**Background**

Integrators build handling and palletising cells, and fit the arm, their own gripper and their own cabinet into each cell. They need a floor-mounted six-axis industrial arm for heavy castings, crates and car-body parts. The maker is a machine shop that buys in castings, gears and drives. Its machining centre is too short for pieces much over a metre long, and it has no boring mill.

**Goals**

- Carry 210 kg, with the load's centre 250 mm in front of the tool face.
- Reach 2650 mm from the base's turning axis to the wrist centre, all round the base.
- Axis speeds, from base to tool: 120, 110, 115, 190, 150 and 220 °/s.
- Return to a taught point within ±0.1 mm.
- Stand still with the full load in any position for as long as the cell waits, without overloading a drive, and stay put when the power fails.
- Let any motor be changed on site without parting the arm's joints.

**Constraints**

- 300 a year, at a middle price for this class.
- No more than 1400 kg, so that common forklifts can place it.
- The base with its connectors stands on a floor plate of 900 x 700 mm.
- Tool face to ISO 9409-1, with M10 threads on a 160 mm circle and a 100 mm centring bore.
- 400 V three-phase motors, fed from the integrator's separate cabinet.
- One compressed-air line of 10 mm tube at 6 bar runs through the arm to just behind the wrist.
- Factory dust and splashing water: IP54 for the arm, IP67 for the wrist, which works close to wet parts.

# The design

**What the load asks**

The load weighs 2.06 kN. At full reach its centre lies 2.94 m from the shoulder axis, so it alone asks 6.1 kN m there. With the arm's own weight I estimate 13.1 kN m at axis 2 and 5.5 at axis 3, still to be tested. At the wrist the lever is 240 + 250 = 490 mm, or 1.01 kN m, and about 1.1 with the wrist's weight. Standing still is a continuous load, so rated torque has to cover it, not peak torque.

**Dividing the reach**

The shoulder stands 200 mm ahead of axis 1. That part of the reach costs axis 2 nothing; in the links it would add 0.4 kN m from the load alone. The lower arm is 1160 mm long. The wrist centre lies 1285 mm ahead of axis 3 and 240 mm above it. With the arm 80° forward, the reach is 200 + 1142 + 1307 = 2649 mm. The 240 mm lift takes the forearm's hollow centre over the elbow drive, so cables can enter it from behind.

A parallel rod could drive the forearm from the turret. It would take a 31 kg motor and a 63 kg reducer off the elbow, about 1.05 kN m at axis 2. It would also add a rod and its bearings, and limit how far the elbow folds. I put motor 3 at the elbow. One lower arm stands on the right, and motors 2 and 3 stand on the left.

**Holding the shoulder up**

Without help, axis 2 would need a motor of 13.1 / (203.5 × 0.81) = 79 N m and a reducer well above 8.4 kN m. A nitrogen cylinder beside the arm does this work instead. Its 60 mm piston at 160 bar pushes with 45 kN, rising to 53 kN at the forward limit, where its lever is 125 mm: 6.6 kN m.

A coil spring with the same gentle rise, 8 kN over 101 mm, would need about 570 mm of preload travel. The pins are never more than 516 mm apart.

The cylinder's pins overhang and lean under load, by an estimated 5 mrad against each other, so each eye has a spherical roller bearing.

**Six drives**

All six joints use bought cycloidal reducers, whose own main bearings carry the joint, on axis 5 with a further bearing opposite. Torques are motor torque × ratio × 0.81, capped by the reducer.

- Axis 1: 4.0 kN m rated, 10.1 peak. It carries no weight, only inertia. The load alone is 210 × 3.14² = 2070 kg m², so the peak gives at most 4.9 rad/s² at full reach, and less with the arm's mass.
- Axis 2: 7.9 rated, 19.8 peak. The balancer leaves it up to an estimated 7.6.
- Axis 3: 5.9 rated, 14.7 peak, against 5.5.
- Axes 4 and 5: 1.20 and 1.22 rated, against about 1.1.
- Axis 6: 0.80 rated, enough to hold the load 388 mm off its own axis.

The top speeds need 2850, 3730 and 3690 rpm from the large motors, which allow 3000, 4000 and 4000. The wrist motors run at up to 5890 of 6000.

Axis 2's main bearings are rated for 24 kN m of tilting and see an estimated 23. Axis 4's are rated for 13 and see 11.

**A slim wrist**

Motors set straight on the tilt axis would stand 170 mm out from each cheek's wall. Instead, motors 5 and 6 lie inside the forearm, 379 and 529 mm behind the wrist centre, and drive through toothed belts in the two cheeks. A mitre pair turns the left drive toward the tool. At 20 N m a belt pulls 420 N. It is set to 240 N a run, so the motor shaft sees 480 N of the 690 it may carry.

Reducer 5 carries the wrist on the right and a 6012 ball bearing on the left. I estimate up to 14.5 kN on that bearing in a hard move, against 23.2 static.

**Castings and machining**

Base, turret, lower arm, elbow and wrist body are ductile iron, which is more than twice as stiff as aluminium. The forearm is A356, because each kilogram there costs axis 2 about 19 N m. Its neck is held by sixteen M12 screws at 65 kN. Washers of 30 mm keep the pressure on the aluminium at 115 MPa, and friction holds 13 kN m against axis 4's peak of 3.6.

These six are poured in printed sand moulds, so deep cored walls need no draft. The price is a dearer mould for every casting than a pattern would give.

The lower arm is about 1.5 m long and outgrows the machining centre. A router circles out both its reducer seats in one set-up, in light cuts. The seats of reducer and motor 2 in the turret, and of reducer and motor 3 in the elbow, are ground in line, because the motor shaft carries the reducer's input gear and the two must share one axis. The maker has yet to confirm that it has such a router and grinder; otherwise this work must be bought in.

Small housings and shafts are turned, and flat lids and plates are laser-cut. The first-stage gears of axes 1 and 4 are bought with ground flanks.

**Cables and air**

Axes 1 and 4 have hollow reducers with a tube through each. The harness rises through axis 1, enters the hollow lower arm, leaves under a cast hood and loops past the elbow between bell-mouthed clamps. At 180° of twist a metre, axis 1 needs 1.0 m and has 1.08; axis 4 needs 1.17 m and has 1.2. A plate behind the neck parts the wrist's lines, so the forearm comes off with its own harness. Slit rubber bushes close round lines that already have their plugs on.

**Assembly and service**

The order is base, turret with reducer 1, motor 1, lower arm with reducer 2, motor 2, balancer, elbow, forearm, wrist, then motors 5 and 6 and their belts. The harness goes in before the lids close. The forearm's screws ride in through the fork's root and are torqued through a hand hole in the right cheek.

Motors 1 to 4 stand uncovered. Motors 5 and 6 come out sideways once the covers are off. The link has to be propped first, because the brake leaves with its motor. A prop isn't enough for motor 2: without a load the arm asks 13.1 − 6.1 = 7.0 kN m at full reach, and less when folded, so the balancer's 6.6 can throw it up. Its gas has to be let out before the motor is unscrewed.

**Check against the brief**

- Payload 210 kg: the estimated torques allow it, but too narrowly to show it, as under standing still; to be tested.
- Reach 2650 mm: met to the nearest millimetre or so, at 2649.6. Axis 1 turns ±180°.
- Speeds: the motors' rpm limits allow them; with the full load, to be tested. Lifting the worst load at 110 °/s takes 7.6 × 1.92 / 0.81 = 18 kW from axis 2's 7.5 kW motor, which isn't shown to give it even briefly. Axes 3 to 5 also ask more than their motors' rated power at top speed. The torque of these four motors at top speed and their heat over a cycle have to be worked out; they may need to be larger.
- ±0.1 mm: to be tested. Axis 1's first-stage play of 0.12 mm comes to 0.12 / 168 / 35.6 × 2890 = 0.06 mm at the tool face. The reducer's lost motion adds 0.84 mm for each arc minute; its maker has to state it.
- Standing still: not shown. On estimates, axis 2 has only 4 % to spare and axes 3 and 4 under a tenth, and gas 10 °C colder pushes 3 % less. The torques have to be worked out from the pieces' weights; an axis that falls short needs a larger drive.
- Power failure: met by calculation. Brake 2 holds 80 × 203.5 = 16.3 kN m, more than the 13.1 that a balancer without gas would leave. The other axes have more in hand.
- Motor change: met, for motor 2 only with the link propped and the balancer's gas let out.
- Mass: met, 1240 kg of at most 1400.
- Floor plate: met, about 800 x 590 mm of the 900 x 700 with the sockets, which leaves about 100 mm behind them for the cabinet's plugs. The anchors stand in pockets in the skirt, not on a flange round it.
- Tool face: met, with eleven M10 threads and a pin hole on the 160 mm circle, and a 100 mm centring bore.
- 400 V and air: met, with 400 V motors and 10 mm unions for 10 bar. The air outlet is 262 mm behind the wrist centre.
- IP54 and IP67: to be tested.
- Price and 300 a year: open; castings (printed moulds against patterns), drives and machine hours have to be costed.

These weak spots stay open. Axis 2's main bearings also have only about 4 % in hand; their load also has to be worked out from the pieces' weights, and needs a larger reducer if it passes 24 kN m. Motor 3's cables pass the lower arm by an estimated 6 mm when the forearm points up; if they touch on the first arm, their clip must move.

The rubber buffers on axes 2 and 3 end a slow overrun, not a full-speed crash, and the other axes rely on software limits. A loaded arm could so leave its range and strike someone: before release, axes 1 to 3 need end stops that hold the full load at full speed and leave axis 1 its ±180° and axis 2 the 80° forward that the reach needs. This need is missed, and the model doesn't have these end stops.

At full speed and full stretch the load alone brings 2070 × 2.09² / 2 = 4.5 kJ to axis 1, 210 × 2.94² × 1.92² / 2 = 3.3 kJ to axis 2 and 210 × 1.79² × 2.01² / 2 = 1.4 kJ to axis 3. Even if a buffer on axis 2 could give all its 20 mm of rubber, it would have to push with 3.3 / 0.020 = 165 kN on average. Still to be worked out are the energy with the arm's own mass and the motors' push, the stroke and room of dampers that take it, and the strength of the lugs and castings behind them. Axis 1 also needs a stop that travels a little way with the turret, because a fixed one would take its own width off the full turn.

design.py (build123d, millimetres) builds the pieces and their assembly, and ends with product, the parts list, where each made piece names the folder of its shop programs. Its other words: bodies: what moves as one, the first standing still; joins: how the copies of a body hold; joints: a tree, each at 0 in the pose drawn; loops: pins that close a linkage; couples: gears, screws, belts and cables; cables: drawn only; order: each copy with the way it comes from, and how far; show: about six seconds of the product at work; stands: false if it is held, hung or bolted down; mounted: what a wall, door or bench holds; yearly: how many are made in a year; spec: the ratings, loads, sizes and flows of such a product; drives: what moves each axis; tools: tool points with their payload. Part 1 of 5:

FILE: design.py
"""Six-axis arm, 210 kg payload, 2650 reach. It faces -x; its left side, with the motors, is -y."""

import functools
import math
from typing import NamedTuple

from build123d import *


# ---------------------------------------------------------------- skeleton
SHOULDER_OUT, SHOULDER_UP = 200, 610  # axis 2 from axis 1 and from the floor
ARM = 1160  # axis 2 to axis 3
ELBOW_UP = 240  # axis 3 to axis 4
FOREARM = 1285  # axis 3 to the wrist centre, along axis 4
FLANGE = 240  # wrist centre to the tool face
RANGES = {1: (-180, 180), 2: (-80, 60), 3: (-80, 95), 4: (-210, 210), 5: (-125, 125), 6: (-360, 360)}
SPEEDS = {1: 120, 2: 110, 3: 115, 4: 190, 5: 150, 6: 220}

SHOULDER = Vector(-SHOULDER_OUT, 0, SHOULDER_UP)
ELBOW = SHOULDER + Vector(0, 0, ARM)
WRIST = ELBOW + Vector(-FOREARM, 0, ELBOW_UP)


def across(at=(0, 0, 0), way=1):
    """The frame of axes 2, 3 and 5: its z runs to the robot's right (way 1) or left."""
    return Plane(at, (1, 0, 0), (0, way, 0))


def ahead(at=(0, 0, 0)):
    """The frame of axes 4 and 6: its z runs forward, its x up."""
    return Plane(at, (0, 0, 1), (-1, 0, 0))


UP, RIGHT, LEFT, AHEAD = Plane.XY, across(), across(way=-1), ahead()
J1, J2, J3 = UP, across(SHOULDER), across(ELBOW)
J4, J5, J5_LEFT, J6 = ahead(ELBOW + Vector(0, 0, ELBOW_UP)), across(WRIST), across(WRIST, -1), ahead(WRIST)


def swung(degrees, on=UP):
    """The frame turned about its own z."""
    return Plane(on.location * Rot(0, 0, degrees))


def radial(degrees, on=UP):
    """The frame whose z points out from the other's axis at that angle, and whose y runs along that axis."""
    return Plane(swung(degrees, on).location * Plane.YZ.location)


def polar(r, degrees, about=(0, 0)):
    return about[0] + r * math.cos(math.radians(degrees)), about[1] + r * math.sin(math.radians(degrees))


def circle_of(count, r, first=0.0, about=(0, 0)):
    return [polar(r, first + k * 360 / count, about) for k in range(count)]


def grid(u, v, about=(0, 0)):
    return [(about[0] + a * u, about[1] + b * v) for a, b in ((1, 1), (-1, 1), (-1, -1), (1, -1))]


# ---------------------------------------------------------------- screws and machined features
# thread: pitch, clearance hole, counterbore, head diameter, key
THREAD = {3: (0.5, 3.4, 6.5, 5.5, 2.5), 4: (0.7, 4.5, 8, 7, 3), 5: (0.8, 5.5, 10, 8.5, 4), 6: (1, 6.6, 11, 10, 5), 8: (1.25, 9, 15, 13, 6),
          10: (1.5, 11, 18, 16, 8), 12: (1.75, 13.5, 20, 18, 10), 16: (2, 17.5, 26, 24, 14), 20: (2.5, 22, 33, 30, 17)}
WASHER = {5: (9, 1), 6: (12, 1.5), 8: (16, 1.6), 12: (30, 6)}  # captive under a screw's head: outside, thickness; those of M5 and M6 are toothed, and bite through paint
STOCK = 3  # on the faces and bores of castings that are machined
LEAD = 0.8  # lead-in chamfer of seats and spigots
PILOT_PLAY, LINK_PLAY = 0.03, 0.1  # off the pilots that centre a motor, an input gear or a cable tube, and off the others
DOWEL_FLOAT = 1  # how far a dowel's slot reaches past it toward and away from the axis


class Seat(NamedTuple):
    """A bore or a faced ring, cut from top down to floor along its frame's z. core: the hole that is there before."""
    on: Plane
    d: float
    top: float
    floor: float
    core: float = 0
    at: tuple = (0, 0)
    mouth: float | None = None  # where a fitting bore has its lead-in


class Holes(NamedTuple):
    """Holes from top down to floor. tap: length of thread; bore: a counterbore's diameter and floor; flat: without a drill's point."""
    on: Plane
    spots: list
    d: float
    top: float
    floor: float
    tap: float = 0
    bore: tuple = ()
    ream: bool = False
    through: bool = False
    flat: bool = False


class Bolts(NamedTuple):
    """A pattern of ISO 4762 screws, class 12.9: their heads bear at head, their thread begins at face."""
    size: int
    length: int
    spots: list
    head: float
    face: float

    @property
    def way(self):
        return math.copysign(1, self.head - self.face)

    @property
    def thread(self):
        return math.ceil(self.length - abs(self.head - self.face) + 1.5 * THREAD[self.size][0])

    def tapped(self, on=UP, through=None):
        if through is not None:
            return Holes(on, self.spots, self.size, self.face, through, abs(self.face - through), through=True)
        return Holes(on, self.spots, self.size, self.face, self.face - self.way * math.ceil(self.thread + 2 * THREAD[self.size][0]), self.thread)

    def clear(self, on=UP, top=None, floor=None):
        bore = () if top is None else (THREAD[self.size][2], self.head)
        return Holes(on, self.spots, THREAD[self.size][1], self.head if top is None else top, self.face if floor is None else floor, bore=bore, through=True)

    def places(self, on):
        return [on.location * Pos(u, v, self.head) * Rot(0 if self.way > 0 else 180, 0, 0) for u, v in self.spots]


class Dowel(NamedTuple):
    """An m6 pin that clocks a reducer. It is pressed so far into a link, from face along the joint's axis, and slips into a slot of the reducer."""
    d: int
    length: int
    spot: tuple
    face: float
    sunk: float

    @property
    def tip(self):
        return self.face + self.sunk - math.copysign(self.length, self.sunk)

    def pressed(self, on=UP):
        return Holes(on, [self.spot], self.d, self.face, self.face + self.sunk + math.copysign(1, self.sunk), ream=True)

    def slipped(self):
        return Holes(UP, [self.spot], self.d + 0.03, self.face, self.tip - math.copysign(1, self.sunk))


def port(size, on, at, top, floor):
    """A way into a gear room, tapped for an M6 grease nipple or for a plug."""
    return Holes(on, [at], size, top, floor, max(10, size + 3))


def zero_hole(on, degrees, z, r):
    """Each axis has a pair of these, one in either link: the two pins of the mastering gauge enter them at zero only"""
    return Holes(radial(degrees, on), [(0, z)], 6, r, r - 8, ream=True)


# ---------------------------------------------------------------- bought drives
class Motor(NamedTuple):
    """An AC servo motor with a 24 V spring brake and a 23-bit multi-turn encoder. Flange face at z = 0, shaft to +z, terminal box to +x."""
    frame: int
    length: int
    flange: int
    spigot: float
    bolts: int  # radius of its four holes
    screw: int
    shaft: int
    shaft_length: int
    key: tuple  # DIN 6885: width, height, depth in the shaft
    box: tuple  # terminal box: height over the axis, width, from and to behind the flange
    core: tuple  # the stator's outside, the rotor's, and the length of the stack: at rated torque a large motor's air gap carries under 16 kPa
    kw: float
    rated: float
    peak: float
    brake: int
    rpm: int  # at most
    kg: float


TURN_MOTOR = Motor(180, 195, 20, 114.3, 100, 12, 35, 55, (10, 8, 5), (112, 64, 125, 190), (158, 118, 112), 5.5, 35, 88, 45, 3000, 24)
ARM_MOTOR = Motor(180, 230, 20, 114.3, 100, 12, 35, 55, (10, 8, 5), (112, 64, 160, 225), (158, 118, 146), 7.5, 48, 120, 80, 4000, 31)
HAND_MOTOR = Motor(100, 170, 12, 95, 57.5, 6, 19, 45, (6, 6, 3.5), (84, 48, 78, 126), (84, 50, 86), 2.5, 8, 24, 10, 6000, 8)
ENCODER_D, ENCODER_CAP = 56, 33  # a large motor's encoder lies in the cap behind its frame
LARGE_PLUGS, SMALL_PLUGS = (40, 17), (23, 14)  # the threads of the power and encoder sockets on the large and the small motors


class Reducer(NamedTuple):
    """A two-stage cycloidal reducer on its own pair of main bearings; each tuple is diameter, from, to along the joint's axis."""
    case: tuple
    flange: tuple
    carrier: tuple
    input: tuple
    hollow: float
    ratio: float
    rated: int
    tilting: int  # what its main bearings carry
    kg: float
    rollers: tuple = ()  # height and width of its main bearings, if they are taper roller bearings and not angular-contact ball bearings


# With 210 kg, and one of axes 1 to 3 at its peak torque or at the controller's limit of 10 rad/s2, the main bearings of axis 2 carry up to 23 kN m,
# the balancer's 10 included, and those of axis 4 up to 11.
REDUCER_1 = Reducer((400, 145, 300), (484, 262, 295), (350, 130, 288), (150, 240, 304), 80, 35.6, 4900, 28000, 135)
REDUCER_2 = Reducer((344, 0, 162), (396, 45, 89), (316, -12, 158), (56, -62, 158), 0, 203.5, 8400, 24000, 125, (22, 32))
REDUCER_3 = Reducer((266, 58, 110), (316, 80, 110), (236, -26, 130), (56, -52, 110), 0, 192.75, 5900, 11000, 63)
REDUCER_4 = Reducer((240, 316, 436), (286, 372, 394), (210, 311, 466), (92, 300, 375), 50, 52.5, 1470, 13000, 41, (20, 24))
REDUCER_5 = Reducer((172, 58, 108), (210, 86, 108), (150, 50, 102), (34, 64, 103), 0, 121, 1225, 3400, 10)
REDUCER_6 = Reducer((156, 125, 184), (190, 150, 170), (136, 131, 205), (34, 119, 180), 0, 81, 800, 2150, 11)
# The input gear of a solid reducer has no bearings of its own: the shaft that drives it carries it, and only its teeth meet the reducer's, so that no pilot's play strains a bearing
INPUT_GAP, INPUT_WEB = 1, 15  # the room round it, and the web by which it is screwed to an arm motor's shaft
COLLAR_6 = (150, 186)  # the output flange of reducer 6: diameter, from
EFFICIENCY = 0.81


class Gear(NamedTuple):
    module: float
    teeth: int
    z0: float
    z1: float


WHEEL_1, PINION_1 = Gear(3, 112, 304, 322), Gear(3, 28, 303, 324)
WHEEL_4, PINION_4 = Gear(2, 85, 282, 300), Gear(2, 24, 281, 302)
MITRE = Gear(3, 20, 0, 46)  # from the apex to the hub's end
BACKLASH, MITRE_BACKLASH = 0.06, 0.24  # off each tooth; the spur gears' flanks are ground after hardening
WHEEL_1_BORE, WHEEL_4_BORE = 96, 60
# The belts are 5 mm GT. A peak of 20 N m pulls one with 420 N, so it is set to 240 N a run: 480 N on the motor's shaft, which may carry 690,
# and 620 on the cross shaft's outer bearing, which then lasts 39000 h at full speed
BELT_PITCH, BELT_WIDTH, MOTOR_PULL = 5, 25, 690
SMALL_PULLEY, LARGE_PULLEY = 60, 96
PULLEY_AT, PULLEY_HUB, PULLEY_RIM, PULLEY_FACE = 131, 8, 1.5, 27
PULLEY_DISH, PULLEY_SEAT, PULLEY_END = 136, 157, 179  # a large pulley's hollow, and where its bore begins and ends
PULLEY_HOLES = (6, 48, 24)  # in its web, to reach the grease nipple behind it: count, radius, diameter
BELT_AT = PULLEY_AT + PULLEY_HUB + PULLEY_RIM + PULLEY_FACE / 2
BELT_5, BELT_6 = 230, 290  # teeth


def centres(a, b):
    return a.module * (a.teeth + b.teeth) / 2


def belt_centres(teeth):
    """The distance between the two pulleys of a taut belt."""
    step, span = (LARGE_PULLEY - SMALL_PULLEY) * BELT_PITCH / math.tau, (teeth - (LARGE_PULLEY + SMALL_PULLEY) / 2) * BELT_PITCH
    return (span + math.sqrt(span ** 2 - 8 * step ** 2)) / 4


MOTOR_1_ANGLE, MOTOR_4_ANGLE, MOTOR_1_CLOCK = -27, -44, -8  # where the motors stand round their axes, and how motor 1's flange is turned
MOTOR_1_AT, MOTOR_4_AT = polar(centres(WHEEL_1, PINION_1), MOTOR_1_ANGLE), polar(centres(WHEEL_4, PINION_4), MOTOR_4_ANGLE)
MOTOR_5_AT, MOTOR_6_AT = (belt_centres(BELT_5), 0), (belt_centres(BELT_6), 0)
MOTOR_1_FACE, MOTOR_2_FACE, MOTOR_3_FACE, MOTOR_4_FACE = 358, -70, -62, 252

# ---------------------------------------------------------------- base
SKIRT_R, SKIRT_TOP, RING_R, RING_TOP = 305, 162, 242, 260
BASE_PLATE = (100, 136)  # under reducer 1
FOOT_TOP, FOOT_OUT, FOOT_WIDTH, FOOT_POCKET = 24, 326, 156, 254
FRONT_FEET, REAR_FEET = (135, -135), (53, -53)
ANCHOR_R, ANCHOR_SPAN = 286, 38
SIDE_FLAT = 268
BOX_REAR, BOX_HALF, BOX_TOP, BOX_WALL = 455, 254, 166, 18
REAR_PAD, PANEL_Z, PANEL_T, PANEL_FACE = (412, 112), 68, 4, BOX_REAR + 1  # the pad of connector plate and battery lid
PANEL_AT, PANEL, PANEL_WINDOW = (-56, 0), (300, REAR_PAD[1]), (272, 76)
BOARD_AT, BATTERY_LID, BATTERY_WINDOW = (151, 0), (110, REAR_PAD[1]), (90, 70)
POWER_SOCKET, SIGNAL_SOCKET = (-120, 112, 35), (-1, 65, 35)  # place on the pad, cut-out
AIR_AT, EARTH_AT, BOARD, BOARD_T, STANDOFF = (62, -14), (62, 20), (84, 62), 1.6, 10
GASKET_T, GASKET_SET = 2, 1.7  # the flat gaskets, free and squeezed by 15 %
RING_POCKETS, POCKET_Z, POCKET_SIZE, POCKET_SILL = 18, 196, (50, 52), (70, 10, 6)  # the sill is a wider, shallow recess at a pocket's foot: width, height, depth
EARTH_POSTS, EARTH_FACE = [(30, 14), (56, 14)], 400  # the base's two earth threads, behind the connector plate's window
ZERO_FACE = RING_R + 15  # of the block on the base and the vane on the turret
AIR_SHANK = 22

# ---------------------------------------------------------------- turret
DECK = (295, 340)
DRUM_R, DRUM_END, HOOD_WALL = 196, 30, 13
WALL_2, WALL_2_ROOM = (-56, -7), -34
RIM_TOP, RIM_SLOPE = -99, 0.28  # the hood's slanted mouth: y at the drum's top, and how it comes out below
BACK_END, BACK_CORNER = 84, (212, 584)
ROOF_RELIEF = (34, 50)  # the roof steps back for reducer 2: where, and the radius that leads its load into the drum
GEAR_ROOM_1 = (352, 325)
ANCHOR_PIN, ARM_PIN = (170, 535), polar(138, 173)  # the balancer's pins on the turret and on the lower arm
BALANCER_BORE, BALANCER_BAR, BOTTLE = 60, 160, (100, 84, 270)  # charged on its dead centre; its gas bottle's outside, bore and room's length
PIN_FACE, PIN_D, PIN_SEAT = 258, 40, 54
ARM_BOSS = (32, 48, 12)  # the boss of the arm's pin is a cone: the radii of its tip, its root and the fillet there
ANCHOR_BAR, ANCHOR_FLARE = 30, (70, 60, 30)  # the radius of the bar under the turret's pin; it flares into the wall at 45 degrees: from which y, how far, and the blend
# Under 57 kN the two overhung pins lean 5 mrad against each other, so each eye has a spherical roller bearing, which allows 8.7
EYE_BEARING, EYE_RING = (PIN_D, 80, 28), (50, 2.5)  # 22208 with seals; the DIN 988 ring between it and the boss
EYE_D, EYE_SIDES = 90, (-16, 20)
EYE_Y = PIN_FACE + EYE_RING[1] + EYE_BEARING[2] / 2
PIN_HEAD = EYE_Y + EYE_BEARING[2] / 2
STOP_R, STOP_Y, STOP_ANGLE, OVERRUN = 226, (134, 182), 178, 2  # the lugs on the lower arm and their buffers
BUFFER, SOLE_T, PAD_T = (44, 34), 4, 20  # a nitrile pad of 90 Shore A on a steel sole; it is changed after a crash
BUFFER_H = SOLE_T + PAD_T

# ---------------------------------------------------------------- lower arm, from axis 2
HUB_2_R, HUB_2_END, HUB_3_R, ARM_OUTSIDE, ARM_FACE_3, ARM_STEP, ARM_WALL = 200, 195, 160, 240, 125, 142, 23
# height; the inner face's y and half width; y where the chamfer ends, and the half width there
ARM_ROWS = [(0, 92, 188, 150, 197), (150, 92, 156, 156, 186), (250, 93, 124, 157, 168), (385, 97, 97, 160, 149), (525, 103, 83, 166, 137),
            (670, 111, 83, 174, 130), (830, 119, 95, 181, 130), (950, 124, 114, 184, 136), (1070, 127, 136, 184, 148), (ARM, 128, 144, 184, 157)]
ARM_WINDOWS, ARM_WINDOW, ARM_LID, LID_T = (300, 820), (76, 150), (116, 190), 3
# The upper window's lid is a cast hood, in which the harness rises from the arm in a long S and leaves upward through a bush
HOOD_FLANGE, HOOD_SKIN, HOOD_INSIDE, HOOD_RIB, HOOD_BUSH_AT = 6, 5, (70, 53, 12), 4, 82  # inside: width, height, corner radius; two ribs hold the bush
HOOD_SEAT = (12, 4.5)  # the spot faces under its screws: diameter, and what they leave of the flange
ARM_EARTH, ARM_EARTH_FACE = (-78, -70), 204  # the lower arm's earth thread, on a boss on its hub
HARNESS, CLAMP_AT, ARM_ENTRY = (46, 25), -34, (92, 32)  # the bundle, where the service lid's clamp holds it, and its way into the arm
# Each line's diameter and place in the bundle: a motor's power cable (0) and encoder cable (1), the air tube and the lower arm's earth lead
BUNDLE = {(3, 0): (16, 15, 2.5), (3, 1): (7, 19.5, -9), (4, 0): (11, -17.5, -7), (4, 1): (7, -19.5, 3), (5, 0): (11, 4.5, -7), (5, 1): (7, 5.5, 9), (6, 0): (11, -6.5, -7), (6, 1): (7, -10, 2.2),
          "air": (10, -1, 2.5), "earth": (7, -14.5, 9), (1, 0): (13, 8.5, -19), (1, 1): (7, 19, -17.5), (2, 0): (16, -7, -21), (2, 1): (7, -19, -17.5)}
WRIST_LINES = [(5, 0), (5, 1), (6, 0), (6, 1), "air"]
ARM_LINES = [(3, 0), (3, 1), (4, 0), (4, 1), *WRIST_LINES]
BUSH_T, BUSH_SPREAD, ENTRY_SPREAD, SLIT = 8, (1.3, 1.3), (1.8, 1.15), 0.2  # the rubber bushes that seal round each line, how far the bundle is spread in them, and their slits
SADDLE, BAR_T = (72, 15, 60), 6  # a harness clamp
CLAMP_HEIGHT = SADDLE[2] - HARNESS[1] / 2
# At each end of the loop that bends with axis 3, the bundle lies between two shells, whose throat opens toward the loop like a bell
SHELL, SHELL_FLARE, SHELL_R, SHELL_AT = (76, SADDLE[2] / 2), 45, 100, 138  # width and height; the flare's length and radius; the lower clamp's place over the window
SHELL_WALL, SHELL_RIB, SHELL_BOSS, SHELL_CORNER, SHELL_DRAFT = 3, 2.6, 13, 3, 1
SHELL_FILLETS, SHELL_LEAN = (2, 1.5), 4  # between ribs and bosses, and where they meet the trough; degrees of the trough's ends, on which the mould's halves shut
ENTRY_Y = HUB_2_END + ARM_ENTRY[1] / 2 - 0.5
HUB_POCKET, HUB_LID = (232, 168), 272
STOP_3_R, STOP_3_Y, STOP_3_HALF = 184, 89, 22  # the block between the elbow's buffers: under axis 3, the y of its tip, half its thickness

# ---------------------------------------------------------------- elbow housing, from axis 3
BARREL_R, BARREL_FACE, HOOD, FIN_R = 158, -78, (112, 52, 92), 212
CABLE_HOLE_3, CABLE_HOLE_D, ELBOW_LUG = (134, 110), 40, 44
# Motor 3's lines rise from a bush deep in that hole to a clip on the fin, which keeps them off the lower arm when the forearm points up
MOTOR_BUSH_Y, RISE_LEAN, RISE_R, RISE_SLOPE, RISE_RUN = 52, 20, 60, 60, 40  # the bush's face; the bend's lean toward the neck, its radius and angle; the straight run to the clip
MOTOR_CLIP, CLIP_POST = (25, 15, 2.5), (44, 22, 24)  # bore, width, thickness; its post's length from within the fin, width and thickness
# The wrist's lines are parted at a plate behind the neck: each one's place on it, up from axis 4 and to the right
JUNCTIONS = {(5, 0): (-15, -6), (6, 0): (-15, 32), (5, 1): (18, -14), "air": (18, 13), (6, 1): (18, 40)}
JUNCTION_FACE, JUNCTION_T, JUNCTION_PLATE, JUNCTION_AT = 140, 4, (80, 84), (-6, 13)
WALL_3 = -32
NECK_R, NECK_REAR = 147, 256
GEAR_ROOM_4 = (232, 276)
RING_4 = (372.5, 458)

# ---------------------------------------------------------------- forearm and wrist, from the wrist centre
CHEEK_R, CHEEK_LENGTH, FORK, CHEEK_WALL, CHEEK_RIM, RIM_WIDTH = 106, 612, 108, 122, 160, 16
NECK_FACE, NECK_FLANGE, NECK_HOLE, NECK_LAND = 461, 502, 116, 202  # along axis 4; the hole in the flange, and the faced ring under its screws
BAY, BAY_HALF = (236, 690), 90  # the room for motors 5 and 6
ROOT_HOLE, ROOT_PLUG_AT, ROOT_SEAT = 120, 262, (276, 286, 300)  # the key's way to the screws of reducer 4
MOTOR_PLATE, PLATE_T, BELT_SLACK = (132, 160), 8, 5
ECCENTRIC = (40, 6)  # it pushes a motor plate along its slots, and backs it up: diameter, throw
HARNESS_CLIP, CLIP_AT = (30, 15, 2.5), (560, -62)  # it holds the wrist's lines on the right cheek's wall: bore, width, thickness
CLIP_TAB = 12  # from a clip's bore to its screw
HAND_HOLE, HAND_HOLE_AT = 110, (628, -16)  # in that wall, under the cover: a torque wrench reaches the screws of reducer 4 through it, and a hand the plugs of motor 6
COVER_SHOULDER, COVER_CROWN, COVER_WALL = 186, 195, 6
GASKET_FLOOR, GASKET_LIP = CHEEK_RIM - GASKET_SET, 4  # the cover seats on the lip
NOSE_R, NOSE = 110, (110, 150, 210)
WRIST_HUB_R, WRIST_BARREL_R, WRIST_SIDE, CARTRIDGE_D, CARTRIDGE_NOSE = 97, 58, 84, 76, 43
CARTRIDGE_RIM, CARTRIDGE_SEAT, SHIM_T = (112, 11), 113, 0.5  # the flanges of trunnion and cartridge; the shims under them are chosen from 0.3 to 0.8, to set the mitre gears
TOOL_D, TOOL_BACK, TOOL_PILOT, TOOL_PCD = 186, 211, (100, 22), 160  # ISO 9409-1-160: M10 on 160, centring 100 H7, pin 10 H7
SHAFT_D, SHAFT_END_D, TRACK_D, COLLAR_D, KEY_LENGTH = 25, 19, 24, 30, 22
BEARING_6005, BEARING_6012 = (25, 47, 12), (60, 95, 18)
MITRE_BEARINGS, CROSS_BEARINGS, TILT_BEARINGS, SUPPORT_BEARING = (47, 105), (47, 125), (114, 139), 109
SUPPORT_D, INPUT_D, SUPPORT_PLAY = 120, 140, 0.4  # the support housing has no pilot: its bearing centres it on the trunnion before it is screwed tight
INPUT_PILOT = 136  # by which the input housing is centred in the case of reducer 5

# ---------------------------------------------------------------- screw patterns, along their joints' axes
CARRIER_1 = Bolts(16, 55, circle_of(12, 140, 15), BASE_PLATE[0] + 2, REDUCER_1.carrier[1])
CASE_1 = Bolts(12, 40, circle_of(18, 222, MOTOR_1_ANGLE + 10)[1:-1], 275, DECK[0])
GEAR_1 = Bolts(8, 25, circle_of(8, 62), 313, WHEEL_1.z0)
# The cable tubes' collars; that of axis 1 lies so deep in its carrier that the screws' heads clear the base
COLLAR_T, TUBE_COLLARS = 5, {1: 116, 4: 84}
TUBE_SCREWS = {1: Bolts(5, 12, circle_of(4, 50, 45), REDUCER_1.carrier[1] + 6, REDUCER_1.carrier[1] + 6 + COLLAR_T),
               4: Bolts(5, 12, circle_of(4, 34, 45), REDUCER_4.carrier[2], REDUCER_4.carrier[2] - COLLAR_T)}
MOTOR_1 = Bolts(12, 40, circle_of(4, TURN_MOTOR.bolts, MOTOR_1_CLOCK, MOTOR_1_AT), MOTOR_1_FACE + TURN_MOTOR.flange, MOTOR_1_FACE)
CARRIER_2 = Bolts(16, 70, circle_of(18, 138, 10), WALL_2[0] + 2, REDUCER_2.carrier[1])
CASE_2 = Bolts(12, 65, circle_of(36, 185, 5), *REDUCER_2.flange[1:])
MOTOR_2 = Bolts(12, 40, circle_of(4, ARM_MOTOR.bolts, 45), MOTOR_2_FACE - ARM_MOTOR.flange, MOTOR_2_FACE)
CARRIER_3 = Bolts(16, 65, circle_of(12, 96, 15), HUB_POCKET[1] + 2 - 4, REDUCER_3.carrier[2])
CASE_3 = Bolts(10, 35, circle_of(24, 146, 7.5), 99, REDUCER_3.flange[1])
MOTOR_3 = Bolts(12, 35, circle_of(4, ARM_MOTOR.bolts, 45), MOTOR_3_FACE - ARM_MOTOR.flange, MOTOR_3_FACE)
CASE_4 = Bolts(10, 90, circle_of(16, 133, 11.25), 446, REDUCER_4.flange[1])
# At 65 kN each, these press the forearm with 115 MPa under their washers and hold 13 kN m by friction, against the 3.6 of axis 4
CARRIER_4 = Bolts(12, 60, circle_of(16, 84, 11.25), NECK_FLANGE + WASHER[12][1], REDUCER_4.carrier[2])
SHAFT_ENDS = {2: MOTOR_2_FACE + ARM_MOTOR.shaft_length, 3: MOTOR_3_FACE + ARM_MOTOR.shaft_length}
INPUT_SCREW = Bolts(12, 35, [(0, 0)], INPUT_WEB, 0)  # from the end of an arm motor's shaft
GEAR_4 = Bolts(6, 20, circle_of(6, 38), 289, WHEEL_4.z1)
MOTOR_4 = Bolts(6, 25, circle_of(4, HAND_MOTOR.bolts, 45, MOTOR_4_AT), MOTOR_4_FACE - HAND_MOTOR.flange, MOTOR_4_FACE)
CASE_5 = Bolts(8, 35, circle_of(12, 82, 15), CHEEK_WALL + PLATE_T, FORK)
CARRIER_5 = Bolts(10, 55, [polar(58, 25 * k) for k in range(-5, 6)], 91, REDUCER_5.carrier[1])
TRUNNION = Bolts(6, 16, circle_of(6, 47, 30), WRIST_SIDE + SHIM_T + 4, WRIST_SIDE)
CARTRIDGE = TRUNNION._replace(head=CARTRIDGE_SEAT + SHIM_T + 4, face=CARTRIDGE_SEAT)
SUPPORT = Bolts(8, 20, circle_of(8, 70), CHEEK_WALL + PLATE_T, CHEEK_WALL)
HAND = Bolts(6, 20, circle_of(4, HAND_MOTOR.bolts, 45), -HAND_MOTOR.flange, 0)  # motors 5 and 6 on their plates
PLATE = Bolts(8, 20, grid(48, 68), CHEEK_WALL + PLATE_T + WASHER[8][1], CHEEK_WALL)
TENSIONER = PLATE._replace(spots=[(-(MOTOR_PLATE[0] + ECCENTRIC[0]) / 2, 0)])
CLIP_SCREW = Bolts(6, 16, [(CLIP_AT[0], -CLIP_AT[1] - HARNESS_CLIP[0] / 2 - CLIP_TAB)], FORK - 2 * HARNESS_CLIP[2], FORK)
MOTOR_CLIP_SCREW = Bolts(6, 16, [(0, 0)], -2 * MOTOR_CLIP[2], 0)
CASE_6 = Bolts(8, 35, circle_of(12, 86.5, 15), *REDUCER_6.flange[:0:-1])
NOSE_RING = Bolts(6, 65, circle_of(8, 102.5), NOSE[2] - 7, NOSE[1])
CARRIER_6 = Bolts(8, 40, circle_of(12, 67, 15), FLANGE - 10, REDUCER_6.carrier[2])
COVER_R = 96
COVER_SPOTS = [polar(COVER_R, a) for a in (115, 180, 245)] + [polar(COVER_R, a, (CHEEK_LENGTH, 0)) for a in (65, 0, -65)] + [(x, z) for x in range(90, 600, 144) for z in (COVER_R, -COVER_R)]
COVER = Bolts(5, 20, COVER_SPOTS, CHEEK_RIM + 9, GASKET_FLOOR)
WINDOW = Bolts(5, 16, grid(48, 40), ARM_OUTSIDE + GASKET_SET + LID_T + WASHER[5][1], ARM_OUTSIDE)
HOOD_SCREWS = Bolts(5, 20, [(u, v) for v in (-40, 21, HOOD_BUSH_AT) for u in (49, -49)], ARM_OUTSIDE + GASKET_SET + HOOD_SEAT[1] + WASHER[5][1], ARM_OUTSIDE)
JUNCTION_SCREWS = Bolts(6, 16, [(-39, JUNCTION_AT[1] + v) for v in (-20, 20)], JUNCTION_FACE - JUNCTION_T, JUNCTION_FACE)
TERMINAL_T, TERMINAL_END = 1, (17, 0, 3.6)  # a ring terminal's thickness, and the mouth of its barrel
BASE_BOND, ARM_BOND = (Bolts(6, 12, spots, face + TERMINAL_T + WASHER[6][1], face) for spots, face in ((EARTH_POSTS, EARTH_FACE), ([ARM_EARTH], ARM_EARTH_FACE)))  # each holds one earth lead
CLAMP = Bolts(6, 80, [(-29, 0), (29, 0)], SADDLE[2] + BAR_T, 0)  # through bar and saddle into a casting
LID_CLAMP = CLAMP._replace(head=-LID_T - GASKET_SET, face=CLAMP.head)  # through lid, gasket, saddle and bar into a nut
HUB = Bolts(5, 12, circle_of(6, 127), ARM_OUTSIDE + LID_T, ARM_OUTSIDE)
PANEL_SCREWS = Bolts(6, 16, grid(138, 47, PANEL_AT) + grid(46, 47, PANEL_AT), PANEL_FACE + GASKET_SET + PANEL_T, PANEL_FACE)
BATTERY_SCREWS = PANEL_SCREWS._replace(spots=grid(44, 47, BOARD_AT))
PIN = Bolts(12, 110, [(0, 0)], PIN_HEAD + 4, PIN_FACE - PIN_SEAT)
STOP = Bolts(6, 12, [(-11, 0), (11, 0)], SOLE_T, 0)
# The dowels of each reducer's carrier and case
CARRIER_DOWELS = {1: Dowel(10, 24, (140, 0), CARRIER_1.face, -12), 2: Dowel(10, 24, (138, 0), CARRIER_2.face, -12), 3: Dowel(10, 24, (96, 0), CARRIER_3.face, 12),
                  4: Dowel(10, 24, (84, 0), CARRIER_4.face, 12), 5: Dowel(8, 20, (43, 0), CARRIER_5.face, -10), 6: Dowel(8, 20, (0, -38), CARRIER_6.face, 10)}
CASE_DOWELS = {1: Dowel(10, 24, polar(222, MOTOR_1_ANGLE + 180), CASE_1.face, 12), 2: Dowel(10, 24, (0, 185), CASE_2.face, 12), 3: Dowel(10, 24, (0, 146), CASE_3.face, -12),
               4: Dowel(10, 45, polar(133, 135), CASE_4.face, -12), 5: Dowel(8, 24, (-82, 0), CASE_5.face, CHEEK_WALL - CASE_5.face), 6: Dowel(8, 20, (86.5, 0), CASE_6.face, -10)}
# Grease goes in on one side of each reducer and comes out on the other
DRAIN_ANGLE, DRAIN_R, DRAIN_Z = 53, 147, 115  # axis 1 drains through its carrier and the base's plate into a bolt pocket
WAY_5_ANGLE, WAY_5_R, WAY_5_Y = 62.5, 43, 42  # axis 5 through its carrier and the wrist body's hub, between two screws
GREASE_WAYS = {1: [polar(DRAIN_R, DRAIN_ANGLE)], 2: circle_of(3, 100, 30), 3: circle_of(3, 50, 30), 5: [polar(WAY_5_R, WAY_5_ANGLE)]}
INLETS = {1: port(6, UP, (80, 140), DECK[1], GEAR_ROOM_1[1] - 2), 2: port(6, J2, (0, -108), WALL_2[0], -30), 3: port(6, across((0, 0, ARM)), (0, -50), HUB_POCKET[1], 139),
          4: port(6, ahead((0, 0, ELBOW_UP)), (16, 70), NECK_REAR, GEAR_ROOM_4[1] + 2), 5: port(6, UP, (0, -PULLEY_HOLES[1]), CASE_5.head, 102), 6: port(6, AHEAD, (0, -18), -WRIST_BARREL_R - 3, -33)}
OUTLETS = {1: port(16, radial(DRAIN_ANGLE), (0, DRAIN_Z), FOOT_POCKET, DRAIN_R - 7), 2: port(8, RIGHT, (110, -90), HUB_2_END, 164), 3: port(8, RIGHT, (0, 108), MOTOR_3_FACE, WALL_3 + 3),
           4: port(8, radial(157.5), (0, 438), NECK_R, 118), 5: port(8, radial(WAY_5_ANGLE, RIGHT), (0, WAY_5_Y), WRIST_HUB_R, WAY_5_R), 6: port(8, radial(150), (0, 176), NOSE_R, 93)}
# The grooves of two bushes, which are pushed in from outside over a low lip
DECK_BUSH, NECK_BUSH = Seat(UP, 92, DECK[1] + 13, DECK[1] + 13 - BUSH_T, 84), Seat(ahead((0, 0, ELBOW_UP)), 62, NECK_REAR + 1, NECK_REAR + 1 + BUSH_T, 56)
BUSH_LIP = 2


# ---------------------------------------------------------------- features, for use inside BuildPart
ADD, CUT, KEEP = Mode.ADD, Mode.SUBTRACT, Mode.INTERSECT


def corners(points):
    """A polygon's runs and corner arcs. A point is (u, v) or (u, v, radius); each corner comes out as (in, middle, out) or (point,)."""
    out = []
    for before, here, after in zip(points[-1:] + points[:-1], points, points[1:] + points[:1]):
        p, r = Vector(*here[:2]), here[2] if len(here) > 2 else 0
        a, b = (Vector(*before[:2]) - p).normalized(), (Vector(*after[:2]) - p).normalized()
        half = math.radians(a.get_angle(b)) / 2
        out.append((p + a * (r / math.tan(half)), p + (a + b).normalized() * (r / math.sin(half) - r), p + b * (r / math.tan(half))) if r else (p,))
    return out


def hull(circles):
    """The same for a band drawn tight round circles (u, v, radius), listed anticlockwise."""
    normals = [math.degrees(math.atan2(b[1] - a[1], b[0] - a[0]) - math.acos((a[2] - b[2]) / math.dist(a[:2], b[:2]))) for a, b in zip(circles, circles[1:] + circles[:1])]
    turns = [(start, start + (end - start) % 360 / 2, end) for start, end in zip(normals[-1:] + normals[:-1], normals)]
    return [tuple(Vector(*polar(c[2], a, c)) for a in angles[:3 if c[2] else 1]) for c, angles in zip(circles, turns)]


def outline(bends):
    """The face inside corners() or hull()."""
    edges = []
    for here, after in zip(bends, bends[1:] + bends[:1]):
        edges += [Edge.make_three_point_arc(*here)] if len(here) == 3 else []
        edges += [Edge.make_line(here[-1], after[0])] if (here[-1] - after[0]).length > 1e-6 else []
    return Face(Wire(edges))


def shape(*points):
    return outline(corners(list(points)))


def band(*circles):
    return outline(hull(list(circles)))


def oblong(u, v, r=0, about=(0, 0)):
    """The corners of a rectangle u by v with rounded corners."""
    return [(*p, r) for p in grid(u / 2, v / 2, about)]


def block(face, z0, z1, on=UP):
    return Solid.extrude(on.offset(z0).location * face, on.z_dir * (z1 - z0))


def rod(d, z0, z1, on=UP, at=(0, 0)):
    return Solid.make_cylinder(d / 2, abs(z1 - z0), Plane(on.from_local_coords((*at, min(z0, z1))), on.x_dir, on.z_dir))


def turned(profile, on=UP, at=(0, 0)):
    """The solid of a profile of (r, z) or (r, z, corner radius)."""
    return (on.location * Pos(*at)) * Solid.revolve(Plane.XZ.location * shape(*profile), 360, Axis.Z)


def prism(face, z0, z1, on=UP, mode=ADD):
    extrude(on.offset(z0).location * face, amount=z1 - z0, dir=on.z_dir, mode=mode)


def side(face, y0, y1, mode=ADD):
    """An outline in x and z, drawn out from y0 to y1."""
    prism(face, -y0, -y1, Plane.XZ, mode)


def turn(profile, on=UP, at=(0, 0), mode=ADD):
    revolve((on.location * Pos(*at) * Plane.XZ.location) * shape(*profile), Axis(on.from_local_coords(at), on.z_dir), mode=mode)


def disc(d, z0, z1, on=UP, at=(0, 0), mode=ADD):
    add(rod(d, z0, z1, on, at), mode=mode)


def machine(*features):
    """Cuts seats and holes."""
    cutters = []
    for f in features:
        way = math.copysign(1, f.top - f.floor)
        if isinstance(f, Seat):
            r = f.d / 2
            wall = [(r, f.top)] if f.mouth is None else [(r, f.mouth - way * LEAD), (r + LEAD, f.mouth), (r + LEAD, f.top + way)]
            cutters.append(turned([(0, f.floor), (r, f.floor), *wall, (0, wall[-1][1])], f.on, f.at))
            continue
        top, floor = f.top + way * 0.5, f.floor - way * 0.5 * f.through
        if f.tap and not f.through:
            core, end = (f.d - THREAD[f.d][0]) / 2, f.top - way * f.tap
            wall = [(core, floor), (core, end), (f.d / 2, end), (f.d / 2, top)]
        elif f.bore:
            wall = [(f.d / 2, floor), (f.d / 2, f.bore[1]), (f.bore[0] / 2, f.bore[1]), (f.bore[0] / 2, top)]
        else:
            wall = [(f.d / 2, floor), (f.d / 2, top)]
        cutters += [turned([(0, floor), *wall, (0, top)], f.on, spot) for spot in f.spots]
    add(cutters, mode=CUT)


def dowel_slot(pin):
    """A reducer's slot for a dowel. It is radial, so that the pilot alone centres the reducer and the dowel only clocks it."""
    hole, spot = pin.slipped(), Vector(*pin.spot)
    prism(band(*((*tuple(spot + spot.normalized() * s * DOWEL_FLOAT)[:2], hole.d / 2) for s in (1, -1))), hole.top, hole.floor, mode=CUT)


def steps(start, *rows):
    """The (r, z) points of a stepped shaft or bore; each row is a diameter and where it ends."""
    ends = [start, *(z for _, z in rows)]
    return [p for (d, z), z0 in zip(rows, ends) for p in ((d / 2, z0), (d / 2, z))]


def broken(profile, c=0.5):
    """A closed anticlockwise profile with its outside corners chamfered."""
    out = []
    for before, here, after in zip(profile[-1:] + profile[:-1], profile, profile[1:] + profile[:1]):
        a, b = Vector(*before) - Vector(*here), Vector(*after) - Vector(*here)
        sharp = here[0] > 0 and a.cross(b).Z < 0 and abs(a.dot(b)) < 1e-6 and min(a.length, b.length) > 2.2 * c
        out += [tuple(round(t, 4) for t in tuple(Vector(*here) + v.normalized() * c)[:2]) for v in (a, b)] if sharp else [here]
    return out


def sleeve(outside, inside=None, c=0.5):
    """The closed profile between an outside and an inside that both run up the axis."""
    return broken(outside + (inside[::-1] if inside else [(0, outside[-1][1]), (0, outside[0][1])]), c)


def teeth(gear):
    """A spur gear's outline, 20 degree involute, with a tooth on +x."""
    pitch = gear.module * gear.teeth / 2
    base, root, tip = pitch * math.cos(math.radians(20)), pitch - 1.25 * gear.module, pitch + gear.module
    involute = lambda r: math.sqrt(max((r / base) ** 2 - 1, 0)) - math.acos(min(base / r, 1))
    half = lambda r: math.degrees((math.pi * gear.module / 2 - BACKLASH) / (2 * pitch) + involute(pitch) - involute(r))
    foot, m = max(base, root + 0.37 * gear.module), gear.module
    fillet_at = lambda up, along: (root + up * m, half(foot) + math.degrees(along * m / root))
    rise = [[fillet_at(0, 0.3), fillet_at(0.12, 0.1), (foot, half(foot))], [(r, half(r)) for r in (foot, pitch, tip)]]
    tooth = [[(r, -a) for r, a in arc] for arc in rise] + [arc[::-1] for arc in rise[::-1]]
    bends = [tuple(Vector(*polar(r, k * 360 / gear.teeth + a)) for r, a in arc) for k in range(gear.teeth) for arc in tooth]
    return outline(bends)


def key_outline(width, z0, z1):
    return band((0, z0 + width / 2, width / 2), (0, z1 - width / 2, width / 2))


def keyed_bore(motor, z0, z1):
    """A hub's bore for that motor's shaft, with its DIN 6885 keyway to +x."""
    width, height, sunk = motor.key
    disc(motor.shaft, z0, z1, mode=CUT)
    prism(shape((0, -width / 2), (keyway_top(motor), -width / 2), (keyway_top(motor), width / 2), (0, width / 2)), z0, z1, mode=CUT)


def keyway_top(motor):
    return motor.shaft / 2 + motor.key[1] - motor.key[2] + 0.3


# ================================================================ castings
# ---------------------------------------------------------------- base
REAR = Plane((0, 0, PANEL_Z), (0, 1, 0), (1, 0, 0))
BASE_CLAMP = Plane((272, 0, PANEL_Z), (0, 0, 1), (1, 0, 0))  # its screws look at the connector plate's window
ANCHORS = [polar(ANCHOR_SPAN, a + s, polar(ANCHOR_R, a)) for a in FRONT_FEET + REAR_FEET for s in (90, -90)]
BASE_CUTS = [
    Seat(UP, 2 * RING_R + 2, RING_TOP + STOCK, RING_TOP, REDUCER_1.case[0]),
    Seat(UP, REDUCER_1.carrier[0], BASE_PLATE[1], REDUCER_1.carrier[1], 80, mouth=BASE_PLATE[1]),
    CARRIER_1.clear(UP, BASE_PLATE[0]),
    Holes(UP, ANCHORS, THREAD[20][1], FOOT_TOP, 0, bore=(40, FOOT_TOP - 2), through=True),
    Holes(UP, circle_of(RING_POCKETS, 222, 10), 20, RING_TOP, POCKET_Z - POCKET_SIZE[1] / 2 + 2, flat=True),  # through these and the pockets, the turret is unscrewed from its reducer in place
    CARRIER_DOWELS[1].pressed(),
    Holes(UP, [polar(DRAIN_R, DRAIN_ANGLE)], 10, CARRIER_1.face, DRAIN_Z + 2),
    PANEL_SCREWS.tapped(REAR),
    BATTERY_SCREWS.tapped(REAR),
    Holes(REAR, EARTH_POSTS, 22, EARTH_FACE + STOCK, EARTH_FACE, flat=True),
    BASE_BOND.tapped(REAR),
]
BASE_JIG = [
    CLAMP.tapped(BASE_CLAMP),
    Holes(UP, [polar(ANCHOR_R, a) for a in FRONT_FEET + REAR_FEET], 16, FOOT_TOP, 0, FOOT_TOP, through=True),  # for lifting eyes and jacking screws
    Holes(UP, [(0, s * (SIDE_FLAT - 9)) for s in (1, -1)], 12, 0, 18, ream=True),  # for locating pins in the floor plate
    OUTLETS[1],
    zero_hole(UP, 180, 190, ZERO_FACE),
    *(Holes(radial(a), grid(60, 42, (0, 56)), 4, SIDE_FLAT + 3, SIDE_FLAT - 5) for a in (90, -90)),  # for the rating plate's drive screws
    # for stop blocks that narrow the range in steps of 20 degrees; the lugs on the turret's rim meet them
    *(Holes(radial(a), [(0, 186), (0, 240)], 12, RING_R, RING_R - 25, 20) for a in range(0, 121, 20)),
]

@functools.cache
def base_casting():
    with BuildPart() as box:
        prism(shape((170, -110), (222, -140, 6), (290, -BOX_HALF - 4, 8), (BOX_REAR, -BOX_HALF + 10, 40), (BOX_REAR, BOX_HALF - 10, 40), (290, BOX_HALF + 4, 8), (222, 140, 6), (170, 110)), -STOCK, BOX_TOP)
        prism(shape((-BOX_HALF - 5, -10), (BOX_HALF + 5, -10), (BOX_HALF + 5, BOX_TOP, 52), (-BOX_HALF - 5, BOX_TOP, 52)), 0, 500, Plane.YZ, KEEP)
        fillet([e for e in box.edges(Select.NEW) if e.center().X < 290], 5)
        side(shape((0, -10), (BOX_REAR + 1, -10), (BOX_REAR + 1, BOX_TOP + 1, 36), (0, BOX_TOP + 1)), -300, 300, KEEP)
    with BuildPart() as base:
        turn([(0, -STOCK), (SKIRT_R, -STOCK), (SKIRT_R - 3, 108, 92), (RING_R + 5, SKIRT_TOP - 4), (RING_R + 5, SKIRT_TOP), (RING_R, SKIRT_TOP), (RING_R, RING_TOP + STOCK), (0, RING_TOP + STOCK)])
        for a in FRONT_FEET + REAR_FEET:  # bolt pockets and feet
            prism(shape((FOOT_POCKET, -FOOT_WIDTH / 2, 22), (360, -FOOT_WIDTH / 2), (360, FOOT_WIDTH / 2), (FOOT_POCKET, FOOT_WIDTH / 2, 22)), FOOT_TOP, SKIRT_TOP, swung(a), CUT)
            fillet(base.edges(Select.NEW), 6)
        for a in FRONT_FEET:
            with BuildPart() as foot:
                prism(shape((240, -FOOT_WIDTH / 2 - 3), (FOOT_OUT, -FOOT_WIDTH / 2 + 3, 34), (FOOT_OUT, FOOT_WIDTH / 2 - 3, 34), (240, FOOT_WIDTH / 2 + 3)), -STOCK, FOOT_TOP, swung(a))
                fillet(foot.faces().sort_by(Axis.Z)[-1].edges(), 4)
        for s in (1, -1):
            prism(shape((92, s * 200), (92, s * 294, 8), (300, s * (BOX_HALF + 3)), (300, s * 120)), -STOCK, FOOT_TOP)
            prism(shape((-86, s * SIDE_FLAT, 8), (86, s * SIDE_FLAT, 8), (92, s * 320), (-98, s * 320)), -10, SKIRT_TOP, mode=CUT)
            fillet(base.edges(Select.NEW), 3)
            side(shape((-76, 4), (76, 4), (76, 108, 24), (0, 120, 200), (-76, 108, 24)), s * (SIDE_FLAT - 5), s * (SIDE_FLAT + 3))  # pad for the rating plate
        add(box.part)
        prism(shape(*oblong(44, 276, 10, (404, 0))), BOX_TOP - 8, BOX_TOP + 5)
        fillet(base.edges(Select.NEW), 3)
        prism(shape(*oblong(*REAR_PAD, 8)), BOX_REAR - 12, PANEL_FACE + STOCK, REAR)
        pocket = block(shape(*oblong(*POCKET_SIZE, 8, (0, POCKET_Z))), RING_R - 19, RING_R + 10, Plane.YZ)
        add([Rot(0, 0, 10 + k * 360 / RING_POCKETS) * pocket for k in range(RING_POCKETS)], mode=CUT)
        fillet(base.edges(Select.NEW), 2)
        sill = block(shape(*oblong(*POCKET_SILL[:2], 3, (0, SKIRT_TOP + 3 + POCKET_SILL[1] / 2))), RING_R - POCKET_SILL[2], RING_R + 10, Plane.YZ)
        add([Rot(0, 0, 10 + k * 360 / RING_POCKETS) * sill for k in range(RING_POCKETS)], mode=CUT)
        with BuildPart() as zero:  # zero block of axis 1
            prism(shape(*oblong(48, 66, 6, (24 - ZERO_FACE, 0))), 136, 214)
            fillet(zero.faces().sort_by(Axis.Z)[-1].edges(), 3)
        # inside: the well of reducer 1, the cable room under it and the connector box
        turn([(0, BASE_PLATE[1]), (REDUCER_1.case[0] / 2 + 6, BASE_PLATE[1], 6), (REDUCER_1.case[0] / 2 + 6, 270), (0, 270)], mode=CUT)
        turn([(0, -10), (226, -10), (222, BASE_PLATE[0], 20), (0, BASE_PLATE[0])], mode=CUT)
        for r, a, half in ((276, 180, 23), (SIDE_FLAT - 20, 90, 17), (SIDE_FLAT - 20, -90, 17)):
            add(turned([(0, -10), (r, -10), (r - 3, 96, r - 226), (232, 122, 6), (215, 96), (0, 96)]) & block(shape((0, 0), polar(400, a - half), polar(400, a + half)), -20, 200), mode=CUT)
        disc(86, 90, 140, mode=CUT)
        prism(shape((150, -92), (240, -112, 10), (306, -BOX_HALF + 24, 10), (BOX_REAR - BOX_WALL, -BOX_HALF + 30, 24), (BOX_REAR - BOX_WALL, BOX_HALF - 30, 24), (306, BOX_HALF - 24, 10), (240, 112, 10), (150, 92)), -10, 92, mode=CUT)
        prism(shape((252, -118, 10), (310, -BOX_HALF + 30, 10), (BOX_REAR - BOX_WALL, -BOX_HALF + 34, 24), (BOX_REAR - BOX_WALL, BOX_HALF - 34, 24), (310, BOX_HALF - 30, 10), (252, 118, 10)), 80, BOX_TOP - BOX_WALL - 4, mode=CUT)
        prism(shape(*oblong(SADDLE[0] + 4, SADDLE[1] + 15, 6)), -26, 0, BASE_CLAMP)  # the clamp's post
        prism(shape(*oblong(60, SADDLE[1] + 15, 0, (50, 0))), -26, 0, BASE_CLAMP)
        (left, level), (right, _) = EARTH_POSTS
        prism(shape(*oblong(right - left + 28, 80, 10, ((left + right) / 2, level + 26))), EARTH_FACE - 22, EARTH_FACE - 6, REAR)  # the earth posts hang from the roof
        for spot in EARTH_POSTS:
            disc(18, EARTH_FACE - 7, EARTH_FACE + STOCK, REAR, spot)
        for window, at in ((PANEL_WINDOW, PANEL_AT), (BATTERY_WINDOW, BOARD_AT)):
            prism(shape(*oblong(*window, 6, at)), BOX_REAR - 30, BOX_REAR + 10, REAR, CUT)
    return base.part


def make_base():
    with BuildPart() as base:
        add(base_casting())
        prism(shape(*oblong(1000, 800)), -10, 0, mode=CUT)  # the sole
        prism(shape(*oblong(REAR_PAD[0] + 10, REAR_PAD[1] + 10)), PANEL_FACE, PANEL_FACE + 10, REAR, CUT)
        machine(*BASE_CUTS, *BASE_JIG)
    return base.part


# ---------------------------------------------------------------- turret
def buffer_seat(way):
    """The face that a shoulder buffer stands on (1: the one that ends the forward swing); x is radial, z points at the lug."""
    angle = STOP_ANGLE - RANGES[2][0] + OVERRUN if way > 0 else 180 - STOP_ANGLE - RANGES[2][1] - OVERRUN
    radial, toward = Vector(*polar(1, angle)), Vector(*polar(1, angle - 90 * way))
    at = radial * STOP_R - toward * BUFFER_H
    return Plane(SHOULDER + Vector(at.X, STOP_Y[0] + BUFFER[1] / 2, at.Y), (radial.X, 0, radial.Y), (toward.X, 0, toward.Y))


ANCHOR = across((ANCHOR_PIN[0], 0, ANCHOR_PIN[1]))
TURRET_CLAMP = Plane((20, 112, 364))
TUBE_1_SEAL = (78, 100, 10)
TIE_BOSSES = [(134, -104), (138, 256)]  # in the hood, for the ties of motor 2's cables
ROOF_BOSSES = [(56, 64, 691), (140, 64, 638)]  # for the user's dress
# The seats of motors 2 and 3 go right through, and are finished to H6 in one holding with their reducers' seats
MOTOR_2_SEAT, MOTOR_3_SEAT = (Seat(on, ARM_MOTOR.spigot, face, wall + 1, 104, mouth=face) for on, face, wall in ((J2, MOTOR_2_FACE, WALL_2_ROOM), (RIGHT, MOTOR_3_FACE, WALL_3)))
REDUCER_2_SEAT = Seat(J2, REDUCER_2.carrier[0], WALL_2[1], REDUCER_2.carrier[1], 230, mouth=WALL_2[1])
TURRET_CUTS = [
    Seat(UP, 2 * RING_R + 4, DECK[0] - STOCK, DECK[0], GEAR_ROOM_1[0]),
    Seat(UP, REDUCER_1.case[0], DECK[0], REDUCER_1.case[2] + 0.5, GEAR_ROOM_1[0], mouth=DECK[0]),
    Seat(UP, TUBE_1_SEAL[1], GEAR_ROOM_1[1], GEAR_ROOM_1[1] + TUBE_1_SEAL[2], 84, mouth=GEAR_ROOM_1[1]),
    CASE_1.tapped(),
    CASE_DOWELS[1].pressed(),
    Seat(UP, 240, MOTOR_1_FACE + STOCK, MOTOR_1_FACE, 104, MOTOR_1_AT),
    Seat(UP, TURN_MOTOR.spigot, MOTOR_1_FACE, MOTOR_1_FACE - 8, 104, MOTOR_1_AT, MOTOR_1_FACE),
    MOTOR_1.tapped(),
    Seat(J2, 244, MOTOR_2_FACE - STOCK, MOTOR_2_FACE, 104),
    MOTOR_2.tapped(J2),
    CARRIER_2.clear(J2, WALL_2[0]),
    REDUCER_2_SEAT,
    CARRIER_DOWELS[2].pressed(J2),
    Seat(ANCHOR, 100, PIN_FACE + STOCK, PIN_FACE),
    Seat(ANCHOR, PIN_D, PIN_FACE, PIN_FACE - PIN_SEAT, mouth=PIN_FACE),
    PIN.tapped(ANCHOR),
    INLETS[2],
]
TURRET_JIG = [*(STOP.tapped(buffer_seat(way)) for way in (1, -1)), INLETS[1], CLAMP.tapped(TURRET_CLAMP), Holes(J2, TIE_BOSSES, 6, WALL_2[0] - 14, WALL_2[0], 10),
              *(Holes(UP, [(x, y)], 8, z, z - 16, 12) for x, y, z in ROOF_BOSSES), zero_hole(UP, 180, 246, ZERO_FACE), zero_hole(J2, 150, 15, DRUM_R)]
